Subject: Powered hand exoskeleton for stroke training

Hello,

We fit out training rooms for a stroke clinic. For these we need a hand exoskeleton, worn on the right hand, that opens and closes the four fingers of a patient who can't. Patients practise grasping real objects against the thumb and should feel what they hold. Therapists train the fingers singly and together. We expect to take 40 a year and aim at €2,500 each, tooling included.

From straight, each finger should bend at least 70° at the knuckle, 80° at the middle joint and 35° at the end joint. A full closing may take 8 s under load. The hand must hold a 0.5 kg cup, and keep holding it if the power fails. The therapist sets a force limit for each patient. A stop button must work without software, and a helper must then be able to free the fingers without power or tools.

Patients tire quickly: at most 400 g on the hand and 550 g in all. The wrist stays free. The elbow rests on a table pad, so nothing may reach more than 310 mm behind the knuckles, mains plug aside. One 30-minute session must run on battery; on mains, through a supply to IEC 60601-1, sessions follow each other all day. Our laptop sends the open and close commands over Bluetooth Low Energy.

The reference hand, from the knuckle outward: index 50, 27 and 28 mm; middle and ring 55, 31 and 23; little 44, 25 and 20. The fingers are 19, 17 and 15 mm thick, the little one 16, 14.5 and 13, the thumb 20. The knuckles are 22 mm apart and the hand is 89 mm wide. Forearms run from 210 to 240 mm round. Other hands will follow, and should need few new pieces.

Our technician must be able to replace a failed drive in our own workshop.

Regards,
Projects, therapy room integration

The designer's answer:

**What the hand asks for**

- Holding 0.5 kg takes 4.9 N of friction. With three fingers against the thumb and a friction coefficient of 0.5 on both sides, each finger must press with 4.9 / (2 × 0.5 × 3) = 1.6 N.
- Patients must feel the object, so the mechanism belongs on the back of the hand.
- Single-finger training needs four independent drives.

**Moving three joints without three motors**

1. *One push-pull tape per finger.* A motor at every joint means twelve drives. At about 40 g each that is 480 g, over the 400 g limit before anything else is added. Cords from the forearm only pull, so they need two lines a finger, one on the palm side, and eight lines across a wrist that must stay free. A flat steel tape above the joints curls the finger when pushed and straightens it when pulled. The finger itself is the frame.

2. *Tape heights set the ranges.* The tape runs 16, 12.6 and 11.4 mm above the joints, and up to 1 mm higher over the long fingers' knuckles. For 80, 90 and 40° it needs 22.3 + 19.8 + 8.0 = 50 mm, and 51.5 mm on the long fingers. The stroke is 51 mm.

3. *Twelve thin strips, not one thick one.* At the middle joint the tape bends to a 12.6 mm radius. A solid 1.5 mm strip would see 200,000 × 1.5 / (2 × 12.6) = 11,900 MPa. A strip of 0.127 mm sees about 1,000 MPa. The pack is valve steel, 6 mm wide, greased with skin-safe PTFE grease and bought cut and punched.

4. *Leaves hinge the saddles.* Three saddles sit on each finger. Over each joint a 0.1 mm leaf of 301 spring steel is pinned at one end and slides on a pin at the other. It backs the tape, and the end of its slot stops the joint just past its range. On the long fingers the rail ends 15 mm short of the knuckle, so a flat stainless tube guides the tape across that length.

**Holding the cup when the power fails**

5. *Lead screw.* A pinion of 5 mm radius would need 30 × 5 = 150 N mm and a brake. An M4 × 0.7 screw has a lead angle of 3.6° and an efficiency of about 31 %, so it locks itself. With the carriage guide at 79 %, 13.6 N mm gives 13.6 × 2π / 0.7 × 0.31 × 0.79 = 30 N. A plain thread with a brass nut also suits the price better than a ball screw.

6. *Motor.* The drives fan out at 5° and narrow toward the wrist, where each lane is 11.5 mm wide. An N20 gearmotor, 10 × 12 mm, fits with its narrow side across. It gives the 13.6 N mm at 0.47 A. The current limit is set for each patient, up to these 30 N and no higher, to spare the tape.

7. *Thrust path.* A 683 bearing in the front ring takes the closing thrust, and a 684 at the rear takes the opening thrust. The motor hangs on the screw's hub between foam pads, so its gearbox carries none. The ring's neck is 9.6 × 4 mm and rises 10.2 mm from the nose to the screw. At 30 N it would see 30 × 10.2 / 25.6 = 12 MPa alone, where printed PA12 breaks at some 45, and the 3 mm guide rod props it as well. The carriage, 12 mm long, has 63 mm between ring and rear wall, which leaves the 51 mm stroke. A 13 mm carriage would leave 50 mm, and the long fingers' middle joints would reach only 81 × 50 / 51.5 = 79° of the 80° asked.

8. *Position.* A membrane potentiometer under the screw reads absolutely, so the hand needs no homing run.

**A thumb that only has to be there**

9. *Fixed splint.* A driven thumb adds a fifth drive to mass and price, and the grasp only needs something to close against. The splint slides in a slot to suit the thumb's length. Curled fingers have short levers, so I size it for 9 N from each of three fingers, 27 N. The force acts 40 mm from the outer screw. The slotted tongue there sees 27 × 40 / 72.6 = 15 MPa, a third of the PA12's strength.

**Getting on, and getting free**

10. *Buttoned bands.* One end of each finger band stays on a stud on the saddle's back; the tail is laid over a hook. After a stop, pulling three tails frees a finger although its screw is locked. The bands are polyurethane of Shore 95 A, because softer rubber would stretch too far under the tape's push.

**Mass off the hand**

11. *Box on the forearm.* Battery, board and box come to about 130 g. With about 350 g already on the hand, they would break the 400 g limit there. Twelve leads cross the wrist in a bow with 35 mm of slack. They are clamped on the deck, and again at the box so that no pull reaches the plugs.

12. *Supply and stop.* A 7.4 V, 1,100 mAh pack feeds the drives; a 9 V, 2.5 A medical adapter runs them and charges the pack. One contact of the stop button opens the motor supply directly. The other clears a latch, so nothing moves until a new start command.

**Twenty shapes, forty sets a year**

13. *Printed PA12.* There are twenty printed shapes. At €3,000 or more a mould, tooling would eat over half of a year's €100,000. Powder printing needs none, makes the overlapping passages in the saddles in one piece, and lets another hand have its own saddles. It asks for ways out for the powder, and for reaming where bearings and rods fit.

**Making**

- PA12, powder printed: deck, motor cap, cover, clamp, lead clip, drive frames, carriages, saddles, thumb plate and splint, box base, hood and tray. Bearing seats and guide bores are reamed, and pin holes drilled.
- Laser-cut: leaves, polyurethane bands and straps, foam liners and pads, silicone tip liners, rubber pads, strap plate.
- Turned: lead screws in stainless 303, nuts from brass hexagon. Guide rods and hinge pin are cut from ground 303 bar and knurled.
- Sawn and tumbled: guide tubes.
- Etched and reflowed: the controller board, FR4 in six layers.
- Bought: gearmotors, bearings, position strips, ball plungers, grooved pins, tapes, battery, switches, plugs, screws and inserts.

**Assembly and service**

1. Build each drive: strip, front bearing, knuckle leaf, carriage, rod, screw, clip, motor.
2. Build its finger outward, saddle by saddle. Push the greased tape in from the fingertip and pin both ends.
3. Screw the four units to the deck from below. The liner's windows leave these screws free.
4. Fit the motor cap, the hinged cover and the lead clamp.
5. Screw board and tray into the box, add the battery, plug in and lower the hood.
6. Before anyone wears it, plug the drives into the box. Hold each finger's saddles in a straight line, let the tip saddle push a force gauge, and set the drive's highest current at 30 N.
7. Fit the hand unit, thumb and box, then set open and closed positions and the patient's force limit.

To change a drive, free its leads, take off the motor cap and undo two screws. It comes off with its finger; to keep the finger's pieces, take out the lead screw and its nut, then punch out the pins that hold tape and knuckle leaf to the drive. Then set the new drive's highest current against the gauge as in step 6, before anyone wears it.

**Check against the brief**

- Joint ranges 70/80/35°: 80/90/40° by geometry, slightly less on the long fingers. At rated force I estimate nine tenths, 72/81/36°; to be tested. The long fingers' tape needs 51.5 mm, so their middle joints reach 81 × 51 / 51.5 = 80.2°. That leaves almost no margin on the 80° asked, so the range isn't shown yet; if the test falls short, the stroke must grow.
- Closing in 8 s: 51 / 6.9 = 7.4 s at the estimated loaded speed; to be tested.
- 0.5 kg cup: in the closed finger friction may take 10 of the 30 N. The rest gives 20 × 16 / 109 = 2.9 N at the longest fingertip, against 1.6 N needed. To be tested.
- Holding without power: met; the thread's lead angle of 3.6° is under half its friction angle of about 8°. Stop without software: met, by a contact in the motor supply. Release without tools: met, by three tails a finger.
- Force limit: it acts through the motor's current, so friction shifts the force; to be tested.
- Training fingers singly and together: met, with four drives.
- Bluetooth commands: the board's ESP32-S3 radio module takes them; to be tested with your laptop.
- Feeling the object: met, except under bands 7 to 9 mm wide and the 12 mm palm strap.
- Mass: about 350 g on the hand and 480 g in all by estimate; to be weighed.
- Free wrist: only leads join hand and box, but the deck's tongue reaches 140 mm behind the knuckles, some 50 mm past the wrist, and limits bending the hand back; not met. The tongue must go, the lead clamp must move to the motor cap, and the wrist strap, now 97 mm behind the knuckles, must move forward onto the hand. Deck and drives still reach some 25 mm past the wrist, so there they must stand clear of the forearm; how far the hand then bends back, and whether the strap still holds the deck down as the fingers open, is to be tested.
- Reach behind the knuckles: 280 mm over the stop button, of the 310 allowed; met.
- Battery: 1.1 Ah / 1.8 A = 36 min with all drives at rated force, against 30; met with a new pack, which must be replaced once it holds less than 1.8 × 0.5 = 0.9 Ah. Mains sessions: the adapter, to IEC 60601-1, gives 22 W against 16 W at most, charging included; the motors' heat over a full day is to be tested.
- Forearm: 200 to 255 mm round, for the 210 to 240 asked; met.
- Reference hand: met; saddles, leaves and tapes are cut to it.
- Other hands with few new pieces: partly met. Other fingers need up to 12 saddles, 12 leaves and 4 tapes; the deck and drives stay only if the knuckles' pitch fits. Would ready finger units in a few sizes suit you, at the price of their drives?
- Drive change in the workshop: met.
- €2,500: not costed, so not shown; prints, bought parts and assembly must be priced for 40 sets. Printing, the plain screw, stock gearmotors and the fixed thumb serve it.

Weak spots:

- With a finger blocked in its worst pose, I estimate 1,400 MPa in the strips at 30 N and 1,800 at 38 N, against a yield near 1,900. A broken strip could cut the finger, so the highest limit is 30 N, about 0.47 A, which leaves 1,900 / 1,400 = 1.36 in stress, but little more than 38 / 30 = 1.27 in force. The tape is a wearing part and needs a cycle test, which must set when tapes are changed. Lower friction than I assume would use that margin up, so each drive's current is set against a force gauge.
- Dry strips would lose nearly all the force to friction, so the grease must be renewed, as often as the cycle test shows.
- On a foam liner, the tip saddle's hold on the finger is estimated at 30 to 40 N, about what the drive can push. A slip could tear skin or nail, so the tip liners are of soft silicone, which should grip better. How much better isn't known: the limit must stay as low as the patient allows, and a trial on hands must confirm that the saddle holds well above 30 N.
- On reversing, the carriage runs free by up to 5 mm. The position strip reads the carriage, not the finger, so the controller must allow for this, and the test of the joint ranges must include it.

The model that follows doesn't have the changes at the wrist yet. No patient may wear it until the tape's life and the fingertip hold are settled. The wrist also holds up delivery.

design.py (build123d, millimetres) builds the pieces and their assembly, and ends with product, the parts list, where each made piece names the folder of its shop programs. Its other words: bodies: what moves as one, the first standing still; joins: how the copies of a body hold; joints: a tree, each at 0 in the pose drawn; stops: copies that meet at the end of a range; couples: gears, screws, belts and cables; cables: drawn only; order: each copy with the way it comes from, and how far; show: about six seconds of the product at work; stands: false if it is held, hung or bolted down; mounted: what a wall, door or bench holds; beside: lies by the product; yearly: how many are made in a year; spec: the ratings, loads, sizes and flows of such a product; drives: what moves each axis; tools: tool points with their payload. Part 1 of 3:

FILE: design.py
"""Four-finger hand exoskeleton for stroke therapy, worn on a right hand.

A lead screw for each finger pushes a flat steel tape through three saddles on the finger's back.
The tape runs above the joints, so pushing it curls all three, and pulling it straightens them.
Over each joint a bright spring leaf hinges one saddle to the next, backs the tape, and stops the joint at the end of its range.
The wearer's finger completes the mechanism and takes the tape's push back to the palm, so a jointed hand is drawn in it as a prop.
"""
import cmath
import math
from types import SimpleNamespace

from build123d import *


# ---- The wearer. x runs to the elbow; heights count from the middle of the hand.
KNUCKLE_Z = 88
FAN_RADIUS, FAN_ANGLE = 252, 5  # the fingers' planes meet this far behind the knuckles
FINGER_NAMES = ("index", "middle", "ring", "little")
THUMB_R, ARM_R, SKIN_GAP = 10, 35, 0.2
RANGES, CREASES = (80, 90, 40), (80, 100, 80)  # of knuckle, middle joint and end joint: as driven, and as far as the wearer's own bend
HAND_BACK, PALM_Z, PALM_HALF = 10, -21, 44.5
ARM_ROWS = [  # x, half width, underside, back, fullness
    (4, 42, -15, 12.3, 4.5), (26, 44.6, -21.5, 12.6, 4.2), (52, 42, -28, 12.6, 3.4), (80, 37, -37, 12.6, 2.8),
    (110, 31, -42, 12.3, 2.4), (145, 30, -45, 8, 2.2), (180, 32, -53, 8, 2), (215, 34.4, -58.5, 9.6, 2),
    (244, 35, -60, 10, 2), (272, 35.6, -60.4, 10.8, 2), (300, 38, -60, 16, 2), (325, 40, -58, 22, 2)]
THUMB_LENGTH, THENAR = 58, (((88, -18, -24), 16), ((48, -22, -8), 12))  # muscles from the thumb's root: end, radius
EGG_R, EGG_LENGTH, EGG_AT, EGG_LEAN = 28, 70, (-2, -21, 28), 28

HAND = Pos(0, 0, KNUCKLE_Z)
FANS = [Pos(FAN_RADIUS, 0, 0) * Rot(0, 0, (1.5 - k) * FAN_ANGLE) * Pos(-FAN_RADIUS, 0, 0) for k in range(4)]
THUMB = Pos(48, -48, -22) * Rot(0, 0, 9) * Rot(0, -57, 0) * Rot(108, 0, 0)  # -x to the tip, z out of the nail
ARM = HAND * Pos(244, 0, -25) * Rot(12, 0, 0)  # on the forearm's axis, under the box

# ---- Fingers, as (x, z) in a finger's plane. Triples run from the knuckle outward
# The push tape is a pack of twelve strips of valve steel, 6 x 0.127, each wiped with a skin-safe PTFE grease.
# At these heights over the joints, the stroke takes all three through their ranges
TAPE_HEIGHTS, TAPE_T, STROKE = (16, 12.6, 11.4), 1.5, 51
LEAF_WIDTH, LEAF_T, LEAF_HOLE, LEAF_END, LEAF_LIFTS = 6, 0.1, 1.7, 2.5, (3.8, 2.4, 2.4)  # the leaves lie this far above the tape
LEAF_SHORTCUTS = (6, 3, 0)  # a taut leaf sinks onto the tape, which gives its joint these degrees more than its slot does
SLOT_SPARE, TUBE_SLOT_SPARE = 0.5, 5  # a slot runs on past the straight joint, and further where a guide tube is the stop
CHANNEL_HALF, TAPE_GAP, LEAF_GAP, ROOF = 3.25, 2, 0.6, 5.3  # the passages for tape and leaves, and the saddle's back, from the tape
# Under the knuckle leaf of a long finger, a flat tube guides the tape as far as the knuckle, and butts on the drive if the finger bends back.
# It is set in epoxy in a socket of the rail, with a waxed bar in the tape's passage as the gauge
TUBE_SIZE, TUBE_WALL, TUBE_CORNER, TUBE_SEAT, TUBE_PLAY, TUBE_LEAD_IN = (7, 2.4), 0.2, 0.4, 10, 0.2, 0.8
SADDLE_HALF, SADDLE_DEEP, SHOULDER_R, BUTT, RAIL_SLOPE = 4.8, 9, 1.5, 0.1, 4  # the saddles' ends butt when the finger is straight
LEAF_PIN, TIP_PIN, LEAF_PIN_HOLE = (1.5, 4), (1.5, 10), 1.45  # grooved pins
PIN_IN, RAIL_PIN_X = 3, 37  # from a saddle's end, and a rail's rear pin from its front
RAIL_LIFT, WINDOW_X = 2.5, (10, 13)  # the rail's rear stands off the skin; a gap across its back shows the leaves, and lets the powder out
WINDOW_RAMP = (1.5, 0.3)  # length and rise of the lead-ins by which the leaves' tails cross that gap
TIP_LENGTH, TIP_NOSE_R, TIP_HEEL, WING_T, WING_WIDTH, WING_Z = 16, 3.5, (4.8, 6, 2.3), 2, 3.2, 4
BANDS_X, BAND_SEATS, HOOK_DROP = (20, 13.5, -8.8), (19.8, 17.6, 16.7), 4.6  # from the middle joint, the end joint and the end joint

# Index, middle and ring finger share one girth; the little finger has its own. The tip liners, of silicone, end clear of the end joint
LARGE = SimpleNamespace(radii=(9.5, 8.5, 7.5), balls=(10.8, 9.3, 8.3), liners=(30, 18, 10), widths=(9, 9, 7))
SMALL = SimpleNamespace(radii=(8, 7.25, 6.5), balls=(9.3, 8, 7.2), liners=(24, 16, 10), widths=(8, 8, 7))
# A finger's knuckle, its three phalanges, its rail, how far a guide tube stands out of it, how far its drive has pushed,
# and its bands' tails: spare holes, and how far each leans to the thumb
SHORT = SimpleNamespace(girth=LARGE, knuckle=(4, 3), lengths=(50, 27, 28), rail=46, tube=0, pushed=18.87, tails=((1, 0), (2, 0), (3, 0)))
LONG = SimpleNamespace(girth=LARGE, knuckle=(-2, 2), lengths=(55, 31, 23), rail=40, tube=15, pushed=14.79, tails=((5, 30), (5, 40), (2, 0)))
LITTLE = SimpleNamespace(girth=SMALL, knuckle=(4, 3), lengths=(44, 25, 20), rail=40, tube=0, pushed=12.24, tails=((6, 15), (6, 55), (6, -65)))
TAIL_UPRIGHT, TAIL_R = 7, 10  # a tail stands this far above its hook before it leans

# ---- Bands, straps and liners
BAND_GRADE = "cast polyurethane, Shore 95 A"  # it stretches under 8 % at the drive's highest limit; softer rubbers will not do
BAND_T, BAND_WIDTH, BAND_KINK = 1.5, 7, 1.5
BAND_GRIP = 0.15  # a band is this much tighter than the limb
# A stud, and the holes for it: their pitch, the band's end beyond the last, and the straight below the stud.
# One end of a band stays buttoned on a stud. Its tail is pulled up and laid over a hook, which passes a hole without stretching it.
STUD = SimpleNamespace(d=2.5, hole=3.3, head=4, pitch=5, end=4, rise=2.6)
STUD_HEAD_T, STUD_TOE = 1.1, 1.2  # the toe reaches over the band on the side that pulls
LINER_T, PAD_T, LINER_ARC = 1, 2, 52
THUMB_SEAT, THUMB_BANDS_X, THUMB_TAILS = (-58, -24), (-22, -36), ((-75, 4), (80, 6))  # each tail's droop and spare holes
PALM_STRAP_X, PALM_STRAP_WIDTH, PALM_STRAP_R, PALM_ROW, PALM_STUD_Z, PALM_TAIL = 24, 12, 18, 2.7, 20, 11
WRIST_STRAP_X, WRIST_HALF, WRIST_Z, WRIST_R, WRIST_TAIL = 97, 31.5, -39.5, 27, 4  # holds the deck's rear down as the hand is opened
TAB_T, TAB_UNDER, TAB_STUD_Z = 2.5, 4, 7.5  # on the thumb side both straps button on tabs under the deck
ARM_STRAP_WIDTH, ARM_STUD_Z, STRAP_SQUEEZED = 10, 35, 1.2

# ---- Drive, along x in a finger's plane
AXIS_Z, SCREW_D, SCREW_PITCH = 34.5, 4, 0.7
TAPE_Z, FRAME_TOP, FRAME_GAP = SHORT.knuckle[1] + TAPE_HEIGHTS[0], 21, 0.45
RING_X, RING_SIZE, RING_Z, RING_ROUND = (3.5, 7.5), (14, 18), 33.5, 1  # the oval that carries the screw's front end
LEAF_PIN_X, FRAME_NOSE, THRUST_WALL, THRUST_TOP = 9.5, 13.5, (70.5, 76.5), 41
NOSE_HALF = 6.2  # the nose's walls beside the passages carry the ring
FRONT_BEARING, REAR_BEARING = (3, 7, 3), (4, 9, 4)  # 683 and 684: bore, outside, width
SEAT_PRESS, SEAT_SLIP, END_PLAY = 0.07, 0.02, 0.1  # the front seat takes the closing thrust; the rear one, a slip fit, the opening thrust
SHIM, CLIP, CLIP_PLAY = (4, 3, 0.5), (6, 2.3, 0.6), 0.1  # outside, bore, thickness: the shim keeps the DIN 6799 clip off the standing ring
# The guide rod slides up to its knurl through a hole that is reamed this much over it. Its rear end is set in epoxy in a printed socket,
# with the carriage run back as the gauge. The knurl is wetted with epoxy too, since the rod props the ring against the closing thrust
GUIDE_D, GUIDE_Y, GUIDE_Z, GUIDE_X, GUIDE_LENGTH, GUIDE_KNURL, GUIDE_PLAY, GUIDE_SOCKET, GUIDE_BOSS = 3, -3.5, 28, 4.5, 70, 2.5, 0.02, 3.4, 5.6
RUNNING = 0.1  # of a reamed bore in nylon on a steel rod
CARRIAGE_LENGTH, CARRIAGE_HALF, CARRIAGE_UNDER, CARRIAGE_TOP, HOUSING_HALF = 12, 6.9, 24.8, 39.3, 5.3
NUT_FLATS, NUT_LENGTH, NUT_PLAY, NUT_CHAMFER = 7, 8, 0.3, 0.8  # it floats in a pocket of the carriage
NUT_CORNER = NUT_FLATS / 2 + 0.6
# A grooved pin in the carriage's foot reaches through a slot of the frame into the tape.
# Its hole goes through to the nut's pocket, from which a punch drives it out when the tape is greased or changed
TAPE_PIN, TAPE_PIN_X, TAPE_PIN_Z, TAPE_PIN_HOLE, PIN_SLOT, FOOT_D, FOOT_UNDER = (2, 10), 9, 17.3, 1.97, 2.6, 4.6, 21.9
TIP_X, THREAD_X, HUB_X, HUB_D, HUB_STEP = 1.2, (RING_X[0] + FRONT_BEARING[2], 71), (77.1, 85), 8, 5.4
SET_SCREW_X, SET_SCREW_D, SHAFT_BORE, SHAFT_DEPTH = 81.5, 2, 3.02, 7.5
MOTOR_X, MOTOR_LENGTH, MOTOR_WIDE, MOTOR_HIGH, GEARBOX = 88, 24, 10, 12, 9  # N20 gearmotor
# The motor hangs on the screw's hub and floats in its cradle, between two foam pads; the cradle's walls take only its torque
MOTOR_PLAY, MOTOR_GAP, MOTOR_PAD, MOTOR_PAD_X = 0.4, 0.7, (7, 6), 105  # at its sides; under and over it
SHAFT_D, SHAFT_FLAT, SHAFT_LENGTH = 3, 1, 10  # the N20's D shaft
STRIP_X, STRIP_Y, STRIP_WIDTH, STRIP_T = (14, 70), 4.4, 6, 0.5
PLUNGER_D, PLUNGER_LENGTH, PLUNGER_COLLAR, BALL_OUT = 3, 4, (3.6, 0.9), 0.15  # the ball stands at half its stroke once it has lifted the carriage through its play
FRAME_SCREWS, FRAME_TEETH, TOOTH, TOOTH_PLAY = ((20, -6.7), (82, -2.5)), ((34, 5), (74, 0)), (1.5, 6, 2), 0.15
FRAME_END = MOTOR_X + MOTOR_LENGTH - 2

# ---- Deck, cap and cover
DECK_Z, DECK_T, WALL_TOP, DECK_X, DECK_HALF, NOSE_X = 12, 4.5, 26, (13, 103), (45, 34.2), -3
DECK_TOP, THUMB_WALL = DECK_Z + DECK_T, 3  # the thumb-side wall is this much thicker, and carries the thumb plate
SEAMS_Z, SEAM = (14.6, 18.6, 22.6), (0.7, 1.6)  # the walls' layers: depth and width of the seams
TONGUE_END, TONGUE_HALF = 140, 23
DECK_POCKETS, TONGUE_POCKET, DECK_SKIN, DECK_RIM = ((40, 66), (89, 100)), (103, 124), 1.6, 3  # the floor keeps its depth under the drives' teeth and screws
INSERT_D, INSERT_LENGTH, BOSS_D, SCREW_THREAD, SCREW_HOLE, SINK_D = 3.5, 4, 7, 2.5, 2.9, 5.7  # M2.5 heat-set inserts and screws
CAP_X, CAP_REAR_HALF, CAP_R, CAP_UNDER, CAP_T, CAP_SCREWS = (86, 111), 26.5, 5.5, AXIS_Z + MOTOR_HIGH / 2 + MOTOR_GAP, 1.8, ((95, -31.8), (88, 32.6))
SHELF_Y, SHELF_T = 47, 3.2  # a shelf on the far side carries the hinge, and bears the cover lying on its back
CAP_TOP, CAP_SCREW_Z = CAP_UNDER + CAP_T, WALL_TOP + 16
CLAMP_X, CLAMP_LENGTH, CLAMP_TOP, CLAMP_SCREWS, LEADS_Y = 131, 7, 24.5, (-19.5, 19.5), (-12, -4, 4, 12)
LEAD_D, CLAMP_HALF, CLAMP_GAP, LEAD_BOW = 1, 15.7, 0.5, 44  # the bow leaves the wrist 35 of slack
HINGE = Pos(61, 44, 47.5) * Rot(0, 0, -29)  # x along the pin
HINGE_PIN, HINGE_PIN_HOLE, HINGE_R, HINGE_LUG, HINGE_GAP, RING_CORD = (2, 50), 1.97, 2.6, 5, 1.2, 1.5  # an O-ring is squeezed in each gap
COVER_OPEN, COVER_BACK = 120, 65.5  # from shut to where it stands, and on until it lies on its back
COVER_UNDER, COVER_Z, COVER_T, COVER_RIB = 45.4, 48.1, 2, 2
COVER_BLOCK, BLOCK_CHAMFER = ((66, -2, 3), (71, -19, 3), (83, -15, 3), (77, 7, 3)), 2  # the foot on which it rests when shut
COVER_OUTLINE = [(65, 41.5), (36, 38, 8), (19, 24.5, 6), (11, 8, 30), (9, -12, 60), (8, -27, 10), (6, -38, 4), (21, -48, 4),
                 (29, -38, 8), (58, -28, 30), (80, -24, 8), (89, -12, 20), (102, 4, 20), (113, 9, 2), (111, 16)]
COVER_ROWS = ((19.5, -21, 18.5, 3), (62.5, -7, 14.5, 3))  # x, first y, pitch, count
COVER_HOLE, COVER_RIB_X, COVER_RIB_END = 4, 72, 36

# ---- Thumb
# The plate is the fixed jaw for three fingers, 27 N at rated force. It hangs under the deck's wall by a thick root, and thins to its rim
PLATE_ROOT, PLATE_ROOT_Z, PLATE_SCREWS_X, PLATE_SCREW_IN, PLATE_SCREW_Z = (33, 88), 5.5, (46, 58, 70, 82), 3.6, 24  # the screws go down through the wall
PLATE_ROWS = [(12, 6, -44, -39.5, -31), (2, 6.5, -46.5, -46, -34.5), (-12, 6.5, -48, -55.5, -37.5), (-28, 4.5, -50.5, -59.5, -38.5), (-47, 2.5, -50, -58.5, -37.5)]
PLATE_STATIONS = (12, 60, 105)  # each row: z, thickness, and the inner face's y at these x
PLATE_OUTLINE = [(15, 12), (15, 9, 3), (22, -1, 20), (27, -13, 15), (35, -21, 8), (46, -25), (62, -45, 4), (76, -41, 5),
                 (78, -33, 3), (86, -29, 5), (90, -18, 20), (96, -2, 30), (101, 12)]
PAD_X, PAD_Z, SPLINT_UNDER, SPLINT_TOP, SPLINT_CORNER, SPLINT_END, SPLINT_ROOT, TONGUE_WIDTH = (-15, 16), 15, 6, 21, 7, -70, 7, 15
SPLINT_WALL, ESCAPE_HOLE = 1.8, 4
SPLINT_SCREWS_X, SPLINT_SLOT = (-9, 1), 16  # the slot sets the splint to the thumb's length

# ---- Forearm box; heights count from the arm's axis
BOX_LENGTH, BOX_WIDTH, BOX_WALL, BASE_Z, HOOD_Z, BOX_TOP = 55, 64, 2, 38.5, 41, 77
FOOT_X, FOOT_HALF, FOOT_Z, FOOT_ARC = (-BOX_LENGTH / 2, 20), BOX_WIDTH / 2, 30.5, 66  # the base comes down to the arm
CORNER_SCREWS = [(x, y) for x in (-23.5, 23.5) for y in (-28, 28)]
BOARD_LENGTH, BOARD_WIDTH, BOARD_CORNER, BOARD_Z, BOARD_T = 49, 58, 7.7, 44, 1.6
BOARD_FRONT, SILL_DEEP, SILL_HALF = -23, 4, 20.5  # the hood presses the drives' leads into a rubber pad on a sill of the base, which keeps every pull off the plugs
TRAY_SCREWS, BOARD_SCREWS = [(-13, -25), (-13, 25)], [(13, -25), (13, 25)]
BOARD_TOP = BOARD_Z + BOARD_T
DRIVE_SOCKET_X, DRIVE_SOCKETS_Y, SOCKET_HIGH, PLUG_END = -16.5, (-16.35, -5.45, 5.45, 16.35), 4.25, -5.5  # JST GH, 5 ways
LEADS_Z = BOARD_TOP + 2.1
BATTERY_SOCKET, PANEL_SOCKET, PH_PITCH, PH_HIGH = (8.5, 16.5, 90, 3), (10.9, -16.5, 0, 7), 2, 7.8  # JST PH: x, y, angle, ways
BATTERY_SIZE, BATTERY_X, TRAY_Z, TRAY_FLOOR, TRAY_WALL = (25, 47, 20), -11.3, 50.7, 1.5, 1.2
BATTERY_Z, BATTERY_PAD, BATTERY_LEADS_Z = TRAY_Z + TRAY_FLOOR, 4, 68
PANEL_Z, ROCKER_Y, JACK_Y, JACK_THREAD = 64.5, -19, -2.5, 8
STOP_Y, STOP_Z, STOP_THREAD, STOP_FLATS = 16, 61, 16, 15  # 14 from roof and wall, for a ring spanner; two flats keep it from turning
ROCKER_HOLE = (19.2, 12.9)  # cut-out of a 15 x 21 rocker switch
ROCKER_DEEP, JACK_DEEP, STOP_DEEP = 17.1, 13, 20  # to the ends of their terminals, which stay 4 clear of the tray's rear wall
STRAP_PLATE, STRAP_PLATE_T = (15, 7), 2.28

ON_TABLE = Pos(-150, -8, 0) * Rot(0, 0, -2)
BUNDLE_Z, BUNDLE_BODY, BUNDLE_WIDE, LOBE_D, LOBE_BLEND, LOBES = 6.3, 8, 5, 3, 0.6, ((4.6, 1.5), (2.5, 10.6))  # the centres of a leg and an ear
BUNDLE_D, BUNDLE_SLIT = 4.2, 0.9  # twelve leads are pushed in one by one

LEAD_IN = 0.4  # at the mouths of square pockets
CUT = Mode.SUBTRACT
FROM_BASE = (Align.CENTER, Align.CENTER, Align.MIN)
FROM_TOP = (Align.CENTER, Align.CENTER, Align.MAX)
X, Y, Z = Vector(1, 0, 0), Vector(0, 1, 0), Vector(0, 0, 1)


# ---- Planes, outlines and small features

def side(y):
    """Sketch in x and z; an extrusion runs toward the thumb."""
    return Plane.XZ.offset(-y)


def across(x):
    """Sketch in y and z; an extrusion runs toward the elbow."""
    return Plane.YZ.offset(x)


def level(z):
    return Plane.XY.offset(z)


def outline(*corners):
    """A polygon through (u, v), or (u, v, radius) where the corner is rounded."""
    with BuildSketch() as sketch:
        Polygon(*[c[:2] for c in corners], align=None)
        for u, v, radius in (c for c in corners if len(c) == 3 and c[2]):
            fillet(sketch.vertices().sort_by_distance((u, v, 0))[0], radius)
    return sketch.sketch


def symmetric(*half):
    """An outline that is mirrored about u = 0."""
    return outline(*half, *[(-c[0], *c[1:]) for c in reversed(half)])


def block(x, y, z, mode=Mode.ADD):
    with Locations((sum(x) / 2, sum(y) / 2, sum(z) / 2)):
        Box(*[abs(b - a) for a, b in (x, y, z)], mode=mode)


def boss(at, along, d, height, mode=Mode.ADD):
    with Locations(Plane(at, z_dir=along)):
        Cylinder(d / 2, height, align=FROM_BASE, mode=mode)


def bore(at, along, d, depth, lead_in=0.0):
    boss(at, along, d, depth, CUT)
    if lead_in:
        with Locations(Plane(at, z_dir=along)):
            Cone(d / 2 + lead_in, d / 2, lead_in, align=FROM_BASE, mode=CUT)


def mouth(face, length, width, lead_in=LEAD_IN):
    """The lead-in of a square pocket in this face."""
    with BuildSketch(face) as rim:
        Rectangle(length + 2 * lead_in, width + 2 * lead_in)
    extrude(rim.sketch, -lead_in, taper=45, mode=CUT)


def insert_hole(at, along):
    bore(at, along, INSERT_D, INSERT_LENGTH + 1)


def countersunk_hole(at, along, depth):
    bore(at, along, SCREW_HOLE, depth, (SINK_D - SCREW_HOLE) / 2)


def stud(at, along, head=STUD.head, layers=1, toe=STUD_TOE):
    """A stud on which a band is buttoned, with a chamfered root. The toe of its head points upward."""
    neck = layers * (BAND_T + 0.1)
    with Locations(Plane(at, z_dir=along)):
        Cylinder(STUD.d / 2, neck, align=FROM_BASE)
        Cone(STUD.hole / 2, STUD.d / 2, (STUD.hole - STUD.d) / 2, align=FROM_BASE)
    with BuildSketch(Plane(Vector(at) + along * neck + Z * toe / 2, x_dir=Z if toe else X, z_dir=along)) as top:
        if toe:
            SlotCenterToCenter(toe, head)
        else:
            Circle(head / 2)
    extrude(top.sketch, STUD_HEAD_T, taper=30)


def hook(at, along):
    """A stud whose head is no wider than its neck."""
    stud(at, along, STUD.d)


def spun(*profile):
    """A half section (radius, z), ready to be revolved about z."""
    return Plane.XZ * outline(*profile)


def span(pair):
    return pair[1] - pair[0]


def middle(pair):
    return sum(pair) / 2


def turned(degrees):
    return cmath.rect(1, math.radians(degrees))


def heading(arrow):
    return math.degrees(cmath.phase(arrow))


# ---- The fingers' geometry. A track is the tape's line in a saddle, with x toward the wrist

def sloped(z, angle):
    return Pos(0, 0, z) * Rot(0, -angle, 0)


def second_track(size):
    return sloped(TAPE_HEIGHTS[1], heading(complex(size.lengths[1], TAPE_HEIGHTS[1] - TAPE_HEIGHTS[2])))


FRAME_TRACK, RAIL_TRACK, TIP_TRACK = sloped(TAPE_Z, 0), sloped(TAPE_HEIGHTS[1], RAIL_SLOPE), sloped(TAPE_HEIGHTS[2], 0)
LEAF_TRAVELS = [round((height + lift) * math.radians(angle - cut), 1) for height, lift, angle, cut in zip(TAPE_HEIGHTS, LEAF_LIFTS, RANGES, LEAF_SHORTCUTS)]


def bends(size, pushed=None):
    return [angle * (size.pushed if pushed is None else pushed) / STROKE for angle in RANGES]


def joints_of(size, pushed=None):
    """Where each phalanx stands in the finger's plane."""
    places, place = [], Pos(size.knuckle[0], 0, size.knuckle[1])
    for length, bend in zip(size.lengths, bends(size, pushed)):
        places.append(place * Rot(0, -bend, 0))
        place = places[-1] * Pos(-length, 0, 0)
    return places


def tracks_of(size, pushed=None):
    """Of the drive and the three saddles, each with the x of its rear and its front mouth."""
    first, second, third = joints_of(size, pushed)
    return [(FRAME_TRACK, THRUST_WALL[0], RING_X[0]), (first * Pos(-size.lengths[0], 0, 0) * RAIL_TRACK, size.rail, 0),
            (second * second_track(size), 0, -size.lengths[1]), (third * TIP_TRACK, 0, -TIP_LENGTH)]


def leaf_pins(size, k, pushed=None):
    """On the leaf over joint k: the pin in its slot and the pin in its hole, with x toward the joint, and each one's distance from its mouth.
    The knuckle's leaf is fast in the drive and slides in the rail; the others are fast in the outer saddle and slide in the inner one."""
    (inner, _, front), (outer, rear, _) = tracks_of(size, pushed)[k:k + 2]
    inside, outside = (LEAF_PIN_X - front, rear - RAIL_PIN_X) if k == 0 else (PIN_IN, PIN_IN)
    pins = [(inner * Pos(front + inside, 0, LEAF_LIFTS[k]) * Rot(0, 0, 180), inside), (outer * Pos(rear - outside, 0, LEAF_LIFTS[k]), outside)]
    return pins[::-1] if k == 0 else pins


class Finger:
    """Where the pieces of one finger and its drive stand."""

    def __init__(self, k):
        self.n, self.name, self.plane = k + 1, FINGER_NAMES[k], HAND * FANS[k]
        self.size = size = (SHORT, LONG, LONG, LITTLE)[k]
        self.girth, self.bends = size.girth, bends(size)
        self.joints = self.first, self.second, self.third = [self.plane * place for place in joints_of(size)]
        self.rail, self.end = self.first * Pos(-size.lengths[0], 0, 0), self.second * Pos(-size.lengths[1], 0, 0)
        self.bands = [place * Pos(x, 0, 0) for place, x in zip((self.rail, self.end, self.third), BANDS_X)]
        self.tracks = [(self.plane * track, rear, front) for track, rear, front in tracks_of(size)]
        self.pins = [[self.plane * pin for pin, _ in leaf_pins(size, joint)] for joint in range(3)]
        self.carriage = self.plane * Pos(THRUST_WALL[0] - CARRIAGE_LENGTH - size.pushed, 0, 0)

    def on_axis(self, x, y=0.0, z=AXIS_Z):
        """z points to the elbow, x downward."""
        return self.plane * Pos(x, y, z) * Rot(0, 90, 0)


FINGERS = [Finger(k) for k in range(4)]


# ---- Strips of sheet: bands, straps, liners and leaves

class Strip:
    """A strip whose width lies along x. Its middle line starts at (y, z) with a heading, and runs through straights (a length)
    and bends (inside radius, angle to the left). Holes: (step, distance from its start, x); a bend sags by no more than sag across one. Slot: its ends' flat lengths."""

    def __init__(self, width, thickness, start, angle, steps, holes=(), corner=0.0, sag=0.05, hole=STUD.hole, slot=None):
        self.width, self.thickness, self.steps, self.corner, self.hole, self.sag = width, thickness, steps, corner, hole, sag
        self.stations = [(complex(*start), turned(angle), 0.0)]  # point, direction and flat length before each step
        for step in steps:
            point, way, flat = self.stations[-1]
            if isinstance(step, tuple):
                radius = math.copysign(step[0] + thickness / 2, step[1])
                swing = turned(step[1])
                self.stations.append((point + 1j * way * radius * (1 - swing), way * swing, flat + radius * math.radians(step[1])))
            else:
                self.stations.append((point + way * step, way, flat + step))
        self.length = self.stations[-1][2]
        self.holes = sorted((self.stations[k][2] + distance, x) for k, distance, x in holes)
        self.slot = slot

    def along(self, flat):
        """Point and direction of the middle line at this flat length."""
        k = max(n for n, station in enumerate(self.stations[:-1]) if station[2] <= flat)
        (point, way, start), step = self.stations[k], self.steps[k]
        if not isinstance(step, tuple):
            return point + way * (flat - start), way
        radius = math.copysign(step[0] + self.thickness / 2, step[1])
        swing = cmath.rect(1, (flat - start) / radius)
        return point + 1j * way * radius * (1 - swing), way * swing

    def face(self, flat, hand):
        point, way = self.along(flat)
        point += hand * 1j * way * self.thickness / 2
        return point.real, point.imag

    def edge(self, k, hand):
        return self.face(self.stations[k][2], hand)

    def corners(self, part, flats, width):
        """The edges through the sheet at these places of its rim."""
        return [part.edges().sort_by_distance((x, *self.face(flat, 0)))[0] for flat in flats for x in (-width / 2, width / 2)]

    def solid(self):
        with BuildPart() as part:
            with BuildSketch(Plane.YZ):
                with BuildLine():
                    for hand in (1, -1):
                        for k, step in enumerate(self.steps):
                            if isinstance(step, tuple):
                                way = self.stations[k][1]
                                TangentArc(self.edge(k, hand), self.edge(k + 1, hand), tangent=(way.real, way.imag))
                            else:
                                Line(self.edge(k, hand), self.edge(k + 1, hand))
                    for k in (0, -1):
                        Line(self.edge(k, 1), self.edge(k, -1))
                make_face()
            extrude(amount=self.width / 2, both=True)
            if self.slot:
                ends = [self.face(flat, 0)[0] for flat in self.slot]
                with BuildSketch():
                    with Locations((0, middle(ends))):
                        SlotCenterToCenter(span(ends), self.hole, rotation=90)
                extrude(amount=self.width, both=True, mode=CUT)
            if self.corner:
                fillet(self.corners(part, (0, self.length), self.width), self.corner)
            reach = self.thickness / 2 + self.sag
            for flat, x in self.holes:
                point, way = self.along(flat)
                centre = point - 1j * way * reach
                bore((x, centre.real, centre.imag), (0, -way.imag, way.real), self.hole, 2 * reach)
        return part.part


def flank(radius, centre, turn):
    """A taut band leaves a limb for a bend about this centre: how far it leans in, and its straight length.
    The bend's radius, to the band's inner face, is negative where it curves the other way."""
    reach = radius - BAND_GRIP - turn
    return heading(centre) - math.degrees(math.acos(reach / abs(centre))), math.sqrt(abs(centre) ** 2 - reach ** 2)


def to_hook(radius, half, hook_z):
    kink = BAND_KINK + BAND_T
    return flank(radius, complex(half + kink, hook_z - STUD.rise), -kink)


def tail_holes(step, looser, tighter):
    return [(step, STUD.rise + k * STUD.pitch, 0) for k in range(-tighter, looser + 1)]


def finger_band(size, k):
    """From the stud on the saddle's back, over its shoulder, round the finger and up past the hook on the far side.
    It draws 15 tighter, which is 5 across the finger, and each spare hole lets it out by 5."""
    radius, top, flat, (looser, lean) = size.girth.radii[k], BAND_SEATS[k], SADDLE_HALF - SHOULDER_R, size.tails[k]
    (near, down), (far, up) = flank(radius, complex(flat, top - SHOULDER_R), SHOULDER_R), to_hook(radius, SADDLE_HALF, top - HOOK_DROP)
    free = looser * STUD.pitch + STUD.end
    tail = [STUD.rise + TAIL_UPRIGHT, (TAIL_R, lean), free - TAIL_UPRIGHT - (TAIL_R + BAND_T / 2) * math.radians(abs(lean))] if lean else [STUD.rise + free]
    steps = [STUD.end + flat, (SHOULDER_R, 90 - near), down, (radius - BAND_GRIP, 180 + near + far), up, (BAND_KINK, -far), *tail]
    return Strip(size.girth.widths[k], BAND_T, (STUD.end, top + BAND_T / 2), 180, steps, [(0, STUD.end, 0), *tail_holes(6, looser, 3)], 3, 0.6)


def arm_strap():
    """For forearms of 200 to 255 round."""
    flare, slant = to_hook(ARM_R, FOOT_HALF, ARM_STUD_Z)
    steps = [STUD.end + STUD.rise, (BAND_KINK, -flare), slant, (ARM_R - BAND_GRIP, 180 + 2 * flare), slant, (BAND_KINK, -flare), STUD.rise + 7 * STUD.pitch + STUD.end]
    return Strip(ARM_STRAP_WIDTH, BAND_T, (-FOOT_HALF - BAND_T / 2, ARM_STUD_Z + STUD.end), -90, steps, [(0, STUD.end, 0), *tail_holes(6, 7, 4)], 3, 0.6)


def leaf_run(size, k, pushed=None):
    """From the pin in the slot to the pin in the hole: a straight, the largest bend that fits between the mouths, and a straight."""
    (sliding, sliding_in), (fast, fast_in) = leaf_pins(size, k, pushed)
    other = Plane(sliding.inverse() * fast)
    angle = math.atan2(other.x_dir.Z, -other.x_dir.X)
    if pushed == 0:
        return other.origin.length
    after = -other.origin.Z / math.sin(angle)
    before = other.origin.X - after * math.cos(angle)
    radius = math.floor(min(before - sliding_in, after - fast_in) / math.tan(angle / 2))
    taken = radius * math.tan(angle / 2)
    return before - taken, radius, angle, after - taken


def leaf(size, k):
    """Flat when free, and drawn as the joint bends it, from its sliding end. The slot's far end stops the joint at the end of its range."""
    before, radius, angle, after = leaf_run(size, k)
    drawn_out = before + radius * angle + after - leaf_run(size, k, 0)
    tail = LEAF_END + LEAF_TRAVELS[k] - drawn_out
    steps = [tail + before, (radius - LEAF_T / 2, -math.degrees(angle)), after + LEAF_END]
    spare = TUBE_SLOT_SPARE if k == 0 and size.tube else SLOT_SPARE
    return Strip(LEAF_WIDTH, LEAF_T, (-tail, 0), 0, steps, [(2, after, 0)], 1, hole=LEAF_HOLE, slot=(LEAF_END, LEAF_END + LEAF_TRAVELS[k] + spare))


def liner(radius, length, arc=LINER_ARC, thickness=LINER_T):
    start = (radius + thickness / 2) * turned(90 - arc / 2)
    return Strip(length, thickness, (start.real, start.imag), 180 - arc / 2, [(radius, arc)])


def hand_strap(width, half, under, radius, tail, holes):
    """From its tab on the thumb side, round the hand and up past the hook on the far wall."""
    near, far = TAB_STUD_Z - under - radius, PALM_STUD_Z - under - radius
    steps = [STUD.end + near, (radius, 90), 2 * (half - radius), (radius, 90), far + tail * STUD.pitch + STUD.end]
    return Strip(width, BAND_T, (-half - BAND_T / 2, TAB_STUD_Z + STUD.end), -90, steps, holes(far), 3, 0.6)


def palm_strap():
    rows = lambda far: [(0, STUD.end + k * STUD.pitch) for k in range(6)] + [(4, far + k * STUD.pitch) for k in range(-4, PALM_TAIL + 1)]
    return hand_strap(PALM_STRAP_WIDTH, PALM_HALF, PALM_Z, PALM_STRAP_R, PALM_TAIL, lambda far: [(*row, x) for row in rows(far) for x in (-PALM_ROW, PALM_ROW)])


def wrist_strap():
    """Its tail rises through a notch in the motor cap, and draws it 30 tighter or 20 looser."""
    holes = lambda far: [(0, STUD.end, 0), *[(4, far + k * STUD.pitch, 0) for k in range(-6, WRIST_TAIL + 1)]]
    return hand_strap(ARM_STRAP_WIDTH, WRIST_HALF, WRIST_Z, WRIST_R, WRIST_TAIL, holes)


def thumb_band(droop, spare):
    """Once round thumb and splint, and over its own start on the splint's stud. The tail then stands off, or lies on across the splint."""
    flat, rise, lap = THUMB_R - SPLINT_CORNER, SPLINT_TOP - SPLINT_CORNER, BAND_T + 0.1
    bend = (SPLINT_CORNER + lap + BAND_T / 2) * math.radians(abs(droop))
    steps = [STUD.end + flat, (SPLINT_CORNER, -90), rise, (THUMB_R, -180), rise + lap, (SPLINT_CORNER, -90), 2 * flat,
             (SPLINT_CORNER + lap, -droop), spare * STUD.pitch + STUD.end - flat - bend]
    holes = [(0, STUD.end, 0), *[(4, 2 + n * STUD.pitch, 0) for n in range(3)], *[(6, flat + n * STUD.pitch, 0) for n in range(spare + 1)]]
    return Strip(BAND_WIDTH, BAND_T, (-STUD.end, SPLINT_TOP + BAND_T / 2), 0, steps, holes, 3, 0.2)


(FIRST_BAND, SECOND_BAND, TIP_BAND), (INDEX_FIRST_BAND, INDEX_SECOND_BAND, INDEX_TIP_BAND), (LITTLE_FIRST_BAND, LITTLE_SECOND_BAND, LITTLE_TIP_BAND) = (
    [finger_band(size, k) for k in range(3)] for size in (LONG, SHORT, LITTLE))
ARM_STRAP, PALM_STRAP, WRIST_STRAP = arm_strap(), palm_strap(), wrist_strap()
THUMB_BAND, THUMB_TIP_BAND = (thumb_band(*tail) for tail in THUMB_TAILS)
(FIRST_LINER, SECOND_LINER, TIP_LINER), (LITTLE_FIRST_LINER, LITTLE_SECOND_LINER, LITTLE_TIP_LINER) = (
    [liner(radius, length) for radius, length in zip(girth.radii, girth.liners)] for girth in (LARGE, SMALL))
THUMB_LINER, BOX_LINER = liner(THUMB_R, span(THUMB_SEAT), 80), liner(ARM_R, span(FOOT_X), FOOT_ARC, PAD_T)
(KNUCKLE_LEAF, MIDDLE_LEAF, END_LEAF), (INDEX_KNUCKLE_LEAF, INDEX_MIDDLE_LEAF, INDEX_END_LEAF), (LITTLE_KNUCKLE_LEAF, LITTLE_MIDDLE_LEAF, LITTLE_END_LEAF) = (
    [leaf(size, k) for k in range(3)] for size in (LONG, SHORT, LITTLE))


def make_first_band():
    return FIRST_BAND.solid()


def make_second_band():
    return SECOND_BAND.solid()


def make_tip_band():
    return TIP_BAND.solid()


def make_index_first_band():
    return INDEX_FIRST_BAND.solid()


def make_index_second_band():
    return INDEX_SECOND_BAND.solid()


def make_index_tip_band():
    return INDEX_TIP_BAND.solid()


def make_little_first_band():
    return LITTLE_FIRST_BAND.solid()


def make_little_second_band():
    return LITTLE_SECOND_BAND.solid()


def make_little_tip_band():
    return LITTLE_TIP_BAND.solid()


def make_thumb_band():
    return THUMB_BAND.solid()


def make_thumb_tip_band():
    return THUMB_TIP_BAND.solid()


def make_palm_strap():
    return PALM_STRAP.solid()


def make_wrist_strap():
    return WRIST_STRAP.solid()


def make_arm_strap():
    return ARM_STRAP.solid()


def make_first_liner():
    return FIRST_LINER.solid()


def make_second_liner():
    return SECOND_LINER.solid()


def make_tip_liner():
    return TIP_LINER.solid()


def make_little_first_liner():
    return LITTLE_FIRST_LINER.solid()


def make_little_second_liner():
    return LITTLE_SECOND_LINER.solid()


def make_little_tip_liner():
    return LITTLE_TIP_LINER.solid()


def make_thumb_liner():
    return THUMB_LINER.solid()


def make_box_liner():
    return BOX_LINER.solid()


def make_knuckle_leaf():
    return KNUCKLE_LEAF.solid()


def make_middle_leaf():
    return MIDDLE_LEAF.solid()


def make_end_leaf():
    return END_LEAF.solid()


def make_index_knuckle_leaf():
    return INDEX_KNUCKLE_LEAF.solid()


def make_index_middle_leaf():
    return INDEX_MIDDLE_LEAF.solid()


def make_index_end_leaf():
    return INDEX_END_LEAF.solid()


def make_little_knuckle_leaf():
    return LITTLE_KNUCKLE_LEAF.solid()


def make_little_middle_leaf():
    return LITTLE_MIDDLE_LEAF.solid()


def make_little_end_leaf():
    return LITTLE_END_LEAF.solid()


# ---- Saddles

def passage(x, lift, gap):
    """Along a track, at this height over the tape."""
    block(x, (-CHANNEL_HALF, CHANNEL_HALF), (lift - gap / 2, lift + gap / 2), CUT)


def funnel(x, inward, lift, drop=0.0):
    """The lead-in of a leaf's passage at the rail's window: its roof rises, and its floor drops by this much."""
    (length, rise), floor, roof = WINDOW_RAMP, lift - LEAF_GAP / 2, lift + LEAF_GAP / 2
    with BuildSketch(Plane(RAIL_TRACK * side(0).location)) as ramp:
        add(outline((x, floor - drop), (x + inward * length, floor), (x + inward * length, roof), (x, roof + rise)))
    extrude(ramp.sketch, CHANNEL_HALF, both=True, mode=CUT)


def pin_seats(track, *places):
    return [track * Pos(x, 0, ROOF) for x in places]


def bar(track, profile):
    """A saddle's body: a bar with rounded shoulders along the track, trimmed to its side view."""
    with BuildPart() as part:
        with BuildSketch(Plane(track * across(0).location)):
            add(symmetric((SADDLE_HALF, -SADDLE_DEEP), (SADDLE_HALF, ROOF, SHOULDER_R)))
        extrude(amount=60, both=True)
        with BuildSketch(Plane.XZ):
            add(outline(*profile))
        extrude(amount=2 * SADDLE_HALF, both=True, mode=Mode.INTERSECT)
    return part.part


def seat_and_studs(girth, k, x):
    """What each saddle has: a level seat for the band, with a stud on its back and a hook on the far side, and a hollow for finger and liner."""
    top = BAND_SEATS[k]
    with BuildSketch(across(x)) as seat:
        add(symmetric((SADDLE_HALF, top - 3), (SADDLE_HALF, top, SHOULDER_R)))
    extrude(seat.sketch, girth.widths[k] / 2, both=True)
    stud((x, 0, top), Z, toe=0)
    hook((x, SADDLE_HALF, top - HOOK_DROP), Y)
    bore((-60, 0, 0), X, 2 * (girth.radii[k] + LINER_T), 120)


def pin_holes(seats, length=LEAF_PIN[1]):
    for seat in seats:
        bore(seat.position, -normal(seat), LEAF_PIN_HOLE, length + 0.5)


def second_pins(size):
    return pin_seats(second_track(size), -PIN_IN, PIN_IN - size.lengths[1])


RAIL_PINS, TIP_SEAT = pin_seats(RAIL_TRACK, PIN_IN, RAIL_PIN_X), TIP_TRACK * Pos(-PIN_IN, 0, ROOF + TIP_HEEL[2])
TUBE_PLACE = RAIL_TRACK * across(LONG.rail - TUBE_SEAT).location


def first_saddle(size):
    """The rail, from the middle joint back toward the knuckle. The two leaves slide into it from its ends, and pass each other in passages of their own."""
    rear, girth = size.rail, size.girth
    seat_end, under, top = girth.liners[0] + 2, girth.radii[0], TAPE_HEIGHTS[1] + ROOF + rear * math.tan(math.radians(RAIL_SLOPE))
    with BuildPart() as part:
        add(bar(RAIL_TRACK, [(BUTT, 0), (seat_end, 0), (seat_end, under - 1), (rear, LARGE.radii[0] + RAIL_LIFT, 1.5), (rear, top - 0.2), (rear - 3, top + 1), (BUTT, top + 1)]))
        seat_and_studs(girth, 0, BANDS_X[0])
        with Locations(RAIL_TRACK):
            passage((-2, rear + 2), 0, TAPE_GAP)
            passage((-2, rear + 2), LEAF_LIFTS[0], LEAF_GAP)
            passage((-2, PIN_IN + LEAF_TRAVELS[1] + LEAF_END + 1), LEAF_LIFTS[1], LEAF_GAP)
            block(WINDOW_X, (-SADDLE_HALF, SADDLE_HALF), (LEAF_LIFTS[1] - LEAF_GAP / 2, 2 * ROOF), CUT)
        funnel(WINDOW_X[0], -1, LEAF_LIFTS[0], WINDOW_RAMP[1])
        funnel(WINDOW_X[1], 1, LEAF_LIFTS[1])
        if size.tube:
            socket = [outside + 2 * TUBE_PLAY for outside in TUBE_SIZE]
            with BuildSketch(Plane(TUBE_PLACE)):
                Rectangle(*socket)
            extrude(amount=TUBE_SEAT + size.tube, mode=CUT)
            mouth(Plane(TUBE_PLACE).offset(TUBE_SEAT + 0.25), *socket, TUBE_LEAD_IN)
        pin_holes(RAIL_PINS)
    return part.part


def make_guide_tube():
    """Hard-drawn flat tube, along z from the end that is seated."""
    with BuildPart() as part:
        with BuildSketch():
            RectangleRounded(*TUBE_SIZE, TUBE_CORNER)
            offset(amount=-TUBE_WALL, mode=CUT)
        extrude(amount=TUBE_SEAT + LONG.tube)
    return part.part


def second_saddle(size):
    """From the middle joint forward."""
    length, track = size.lengths[1], second_track(size)
    with BuildPart() as part:
        add(bar(track, [(BUTT - length, 0), (-BUTT, 0), (-BUTT, 20), (BUTT - length, 20)]))
        seat_and_studs(size.girth, 1, BANDS_X[1] - length)
        with Locations(track):
            passage((-length - 2, 2), 0, TAPE_GAP)
            passage((-length - 2, 2), LEAF_LIFTS[1], LEAF_GAP)
        pin_holes(second_pins(size))
    return part.part


def tip_saddle(girth):
    """From the end joint forward. Four wings hold it on the fingertip, and one pin takes both tape and leaf.
    The tape's force cocks it between nail and band, so that it grips the harder the more it is pushed."""
    top, (heel, heel_wide, heel_high) = TAPE_HEIGHTS[2] + ROOF, TIP_HEEL
    with BuildPart() as part:
        boss((-TIP_LENGTH, 0, 0), X, 2 * (girth.radii[2] + LINER_T + WING_T), TIP_LENGTH)
        with BuildSketch(Plane.XZ):
            with Locations(*[(BANDS_X[2] + hand * (LARGE.widths[2] + WING_WIDTH + 0.4) / 2, WING_Z + top / 2) for hand in (-1, 1)]):
                SlotOverall(top, WING_WIDTH, rotation=90)
        extrude(amount=top, both=True, mode=Mode.INTERSECT)
        add(bar(TIP_TRACK, [(-TIP_LENGTH, 0), (-BUTT, 0), (-BUTT, top), (-TIP_LENGTH, top, TIP_NOSE_R)]))
        with BuildSketch(Plane.XZ):
            add(outline((-BUTT - heel, top), (-BUTT, top), (-BUTT, top + heel_high, 2), (-BUTT - heel, top + heel_high, 0.8)))
        extrude(amount=heel_wide / 2, both=True)
        seat_and_studs(girth, 2, BANDS_X[2])
        with Locations(TIP_TRACK):
            passage((-TIP_LENGTH, 0), 0, TAPE_GAP)
            passage((-TIP_LENGTH, 0), LEAF_LIFTS[2], LEAF_GAP)
        pin_holes([TIP_SEAT], TIP_PIN[1] + 2)
    return part.part


def make_first_saddle():
    return first_saddle(LONG)


def make_index_first_saddle():
    return first_saddle(SHORT)


def make_second_saddle():
    return second_saddle(LONG)


def make_index_second_saddle():
    return second_saddle(SHORT)


def make_tip_saddle():
    return tip_saddle(LARGE)


def make_little_first_saddle():
    return first_saddle(LITTLE)


def make_little_second_saddle():
    return second_saddle(LITTLE)


def make_little_tip_saddle():
    return tip_saddle(SMALL)


# ---- Drive

def lane_half(x):
    """Half the width that one drive has in the fan."""
    return (FAN_RADIUS - x) * math.tan(math.radians(FAN_ANGLE / 2)) - FRAME_GAP


CRADLE_Z = AXIS_Z - MOTOR_HIGH / 2 - MOTOR_GAP
# The hole for the knuckle leaf's pin goes through the nose, so that a punch drives it out from below when the finger's pieces are changed
FRAME_PINS, NOSE_HIGH = pin_seats(FRAME_TRACK, LEAF_PIN_X), TAPE_Z + ROOF - DECK_TOP

def make_drive_frame():
    cradle, motor_half, (front, ring_rear) = MOTOR_X - 1, MOTOR_WIDE / 2 + MOTOR_PLAY, RING_X
    with BuildPart() as part:
        # The ring, on the nose from which tape and leaf leave
        with BuildSketch(across(front)):
            with Locations((0, RING_Z)):
                Ellipse(RING_SIZE[0] / 2, RING_SIZE[1] / 2)
        extrude(amount=span(RING_X))
        fillet(part.edges().sort_by(Axis.X)[0], RING_ROUND)
        boss((front, GUIDE_Y, GUIDE_Z), X, GUIDE_BOSS, span(RING_X))
        block(RING_X, (-SADDLE_HALF, SADDLE_HALF), (FRAME_TOP, RING_Z))
        block((front, FRAME_NOSE), (-NOSE_HALF, NOSE_HALF), (DECK_TOP, TAPE_Z + ROOF))
        with BuildSketch(level(DECK_TOP)):
            half = [(ring_rear, NOSE_HALF), (FRAME_NOSE, lane_half(FRAME_NOSE)), (FRAME_END, lane_half(FRAME_END))]
            add(outline(*[(x, -y) for x, y in half], *reversed(half)))
        extrude(amount=FRAME_TOP - DECK_TOP)
        # Thrust wall
        with BuildSketch(across(THRUST_WALL[0])):
            half = lane_half(THRUST_WALL[1]) - 0.1
            add(symmetric((half, DECK_TOP), (half, THRUST_TOP, 5)))
        extrude(amount=span(THRUST_WALL))
        # Motor cradle, over a duct for the strip's lead
        with BuildSketch(level(FRAME_TOP)):
            add(plan(lane_half, cradle, FRAME_END))
        extrude(amount=CRADLE_Z - FRAME_TOP)
        with BuildSketch(level(CRADLE_Z)):
            add(plan(lambda x: motor_half + 1.2, cradle, GEARBOX + MOTOR_X - 4))
            add(plan(lambda x: motor_half, cradle, FRAME_END), mode=CUT)
        extrude(amount=AXIS_Z + 3 - CRADLE_Z)
        block((cradle, FRAME_END), (-4, 4), (FRAME_TOP - 2, CRADLE_Z - 1.8), CUT)
        block(THRUST_WALL, (STRIP_Y - 3, STRIP_Y + 1), (FRAME_TOP, FRAME_TOP + 3), CUT)
        for x, y in FRAME_SCREWS:
            boss((x, y, DECK_TOP), Z, BOSS_D, INSERT_LENGTH + 2.2)
            insert_hole((x, y, DECK_TOP), Z)
        for x, y in FRAME_TEETH:
            with Locations((x, y, DECK_TOP)):
                Box(*TOOTH, align=FROM_TOP)
        chamfer(part.edges().group_by(Axis.Z)[0], 0.3)
        # The tape runs in two grooves, either side of the slot for the carriage's pin
        with Locations(FRAME_TRACK):
            passage((front, THRUST_WALL[0]), 0, TAPE_GAP)
            passage((front, FRAME_NOSE), LEAF_LIFTS[0], LEAF_GAP)
        block((FRAME_NOSE, THRUST_WALL[0]), (-PIN_SLOT / 2, PIN_SLOT / 2), (DECK_TOP, FRAME_TOP), CUT)
        pin_holes(FRAME_PINS, NOSE_HIGH)
        bore((front, 0, AXIS_Z), X, FRONT_BEARING[1] - SEAT_PRESS, FRONT_BEARING[2], 0.3)
        bore((front, 0, AXIS_Z), X, 5.6, span(RING_X))
        bore((THRUST_WALL[1], 0, AXIS_Z), -X, REAR_BEARING[1] + SEAT_SLIP, REAR_BEARING[2] + END_PLAY, 0.3)
        bore((THRUST_WALL[1], 0, AXIS_Z), -X, 7.4, span(THRUST_WALL))
        bore((front, GUIDE_Y, GUIDE_Z), X, GUIDE_D, span(RING_X))
        bore((THRUST_WALL[0], GUIDE_Y, GUIDE_Z), X, GUIDE_SOCKET, GUIDE_X + GUIDE_LENGTH - THRUST_WALL[0], 0.3)
    return part.part


PLUNGER_Z = FRAME_TOP + STRIP_T + BALL_OUT + PLUNGER_COLLAR[1]


def make_carriage():
    """From its front face."""
    pocket = (NUT_FLATS + NUT_PLAY) / 2
    with BuildPart() as part:
        with BuildSketch(across(0)):
            add(symmetric((CARRIAGE_HALF, CARRIAGE_UNDER, 1), (CARRIAGE_HALF, GUIDE_Z + 2, 1), (HOUSING_HALF, GUIDE_Z + 4), (HOUSING_HALF, CARRIAGE_TOP, 1)))
        extrude(amount=CARRIAGE_LENGTH)
        boss((TAPE_PIN_X, 0, FOOT_UNDER), Z, FOOT_D, GUIDE_Z - FOOT_UNDER)
        boss((TAPE_PIN_X, STRIP_Y, PLUNGER_Z), Z, 2 * (CARRIAGE_HALF - STRIP_Y) + 0.4, GUIDE_Z - PLUNGER_Z)
        # The nut drops into its pocket from above, and the screw keeps it there
        with BuildSketch(across(CARRIAGE_LENGTH / 2)):
            with Locations((0, AXIS_Z)):
                RegularPolygon(pocket, 6, major_radius=False, rotation=30)
                Rectangle(2 * pocket, CARRIAGE_TOP - AXIS_Z, align=(Align.CENTER, Align.MIN))
        extrude(amount=(NUT_LENGTH + NUT_PLAY) / 2, both=True, mode=CUT)
        mouth(Plane((CARRIAGE_LENGTH / 2, 0, CARRIAGE_TOP)), NUT_LENGTH + NUT_PLAY, 2 * pocket)
        bore((0, 0, AXIS_Z), X, SCREW_D + 0.8, CARRIAGE_LENGTH, 0.4)
        bore((0, GUIDE_Y, GUIDE_Z), X, GUIDE_D + RUNNING, CARRIAGE_LENGTH, 0.3)
        bore((TAPE_PIN_X, 0, FOOT_UNDER), Z, TAPE_PIN_HOLE, AXIS_Z - FOOT_UNDER, 0.2)
        bore((TAPE_PIN_X, STRIP_Y, PLUNGER_Z), Z, PLUNGER_D - 0.03, PLUNGER_LENGTH + 1.5, 0.1)
    return part.part


def tube(outside, inside, length):
    with BuildPart() as part:
        Cylinder(outside / 2, length, align=FROM_TOP)
        Hole(inside / 2)
    return part.part


def make_guide_rod():
    """Knurled for GUIDE_KNURL from z = 0, the end that goes in last."""
    return dowel(GUIDE_D, GUIDE_LENGTH)


def make_hinge_pin():
    """Knurled like the guide rod."""
    return dowel(*HINGE_PIN)


def make_drive_nut():
    """From hexagon bar, about its middle."""
    end = NUT_LENGTH / 2
    with BuildPart() as part:
        with BuildSketch():
            RegularPolygon(NUT_FLATS / 2, 6, major_radius=False)
        extrude(amount=end, both=True)
        half = [(SCREW_D / 2, end), (NUT_CORNER - NUT_CHAMFER, end), (NUT_CORNER, end - NUT_CHAMFER)]
        revolve(spun(*half, *[(r, -z) for r, z in reversed(half)]), Axis.Z, mode=Mode.INTERSECT)
    return part.part


def make_motor_pad():
    with BuildPart() as part:
        with BuildSketch():
            RectangleRounded(*MOTOR_PAD, 1)
        extrude(amount=LINER_T)
    return part.part


GROOVE_X = (RING_X[0] - SHIM[2] - CLIP[2] - CLIP_PLAY, RING_X[0] - SHIM[2])


def make_lead_screw():
    """Along z, which is the drive's x: the clip's groove, front journal, M4 thread, rear journal, and the hub for the motor's shaft."""
    tip, body, hub = FRONT_BEARING[0] / 2, SCREW_D / 2, HUB_D / 2
    with BuildPart() as part:
        revolve(spun((0, TIP_X), (tip - 0.3, TIP_X), (tip, TIP_X + 0.3), (tip, GROOVE_X[0]), (CLIP[1] / 2, GROOVE_X[0]), (CLIP[1] / 2, GROOVE_X[1]), (tip, GROOVE_X[1]),
                     (tip, THREAD_X[0]), (body - 0.2, THREAD_X[0]), (body, THREAD_X[0] + 0.2), (body, THRUST_WALL[1]),
                     (HUB_STEP / 2, THRUST_WALL[1]), (HUB_STEP / 2, HUB_X[0]), (hub, HUB_X[0]), (hub, HUB_X[1] - 0.3), (hub - 0.3, HUB_X[1]), (0, HUB_X[1])), Axis.Z)
        bore((0, 0, HUB_X[1]), -Z, SHAFT_BORE, SHAFT_DEPTH + 0.5, 0.3)
        bore((0, 0, SET_SCREW_X), -X, SET_SCREW_D, hub)
    return part.part


def make_gearmotor():
    """N20 case, its face on z = 0; the flats lie across y."""
    with BuildPart() as part:
        Box(MOTOR_HIGH, MOTOR_WIDE, GEARBOX, align=FROM_BASE)
        with BuildSketch(level(GEARBOX)):
            Circle(MOTOR_HIGH / 2)
            Rectangle(MOTOR_HIGH, MOTOR_WIDE, mode=Mode.INTERSECT)
        extrude(amount=MOTOR_LENGTH - GEARBOX)
        boss((0, 0, 0), -Z, 4, 0.7)
        bore((0, 0, -0.7), Z, SHAFT_D + 0.04, 4.7)
        with Locations((-4, 0, MOTOR_LENGTH), (4, 0, MOTOR_LENGTH)):
            Box(0.4, 1.5, 1.5, align=FROM_BASE)
    return part.part


def make_motor_shaft():
    with BuildPart() as part:
        boss((0, 0, 4), -Z, SHAFT_D, SHAFT_LENGTH + 4)
        block((-SHAFT_D, -SHAFT_FLAT), (-2, 2), (-SHAFT_LENGTH, -2), CUT)
    return part.part


def make_position_strip():
    with BuildPart() as part:
        Box(span(STRIP_X), STRIP_WIDTH, STRIP_T, align=FROM_BASE)
    return part.part


def make_wiper():
    with BuildPart() as part:
        Cylinder(PLUNGER_D / 2, PLUNGER_LENGTH, align=FROM_BASE)
        boss((0, 0, 0), -Z, *PLUNGER_COLLAR)
        Sphere(PLUNGER_COLLAR[1] + BALL_OUT)
    return part.part


# ---- Deck, motor cap, cover and clamp

def wall_out(x):
    return DECK_HALF[0] + (x - DECK_X[0]) * span(DECK_HALF) / span(DECK_X)


def wall_in(x):
    return (FAN_RADIUS - x) * math.tan(math.radians(2 * FAN_ANGLE)) + FRAME_GAP


def plan(half, x0, x1, corner=0, near=0.0):
    """A taper between two stations; half gives its half width at any x, and the thumb side may stand further out."""
    return outline((x0, -half(x0) - near), (x1, -half(x1) - near, corner), (x1, half(x1), corner), (x0, half(x0)))


def floor_plan(half, inset=0.0):
    front, rear = DECK_X[0] + 1 + inset, DECK_X[1] - inset
    edge = [(front, half(front) - inset), (rear, half(rear) - inset), (rear + 6, TONGUE_HALF - inset, 4), (TONGUE_END - inset, TONGUE_HALF - inset, 5)]
    return outline(*[(x, -y, *r) for x, y, *r in edge], *reversed(edge))


WRIST_POCKET = (WRIST_STRAP_X - ARM_STRAP_WIDTH / 2 - 0.5, CAP_X[1])
PALM_X, WRIST_X = ((x - width / 2, x + width / 2) for x, width in ((PALM_STRAP_X, PALM_STRAP_WIDTH), (WRIST_STRAP_X, ARM_STRAP_WIDTH)))
PLATE_SEATS = [Pos(x, -wall_in(x) - PLATE_SCREW_IN, DECK_Z) for x in PLATE_SCREWS_X]


def normal(place):
    return Plane(place).z_dir


def sunk_hole(x, y, head_z, top, under):
    """For a countersunk screw whose head lies below the surface."""
    bore((x, y, head_z), Z, SINK_D, top - head_z)
    countersunk_hole((x, y, head_z), -Z, head_z - under)
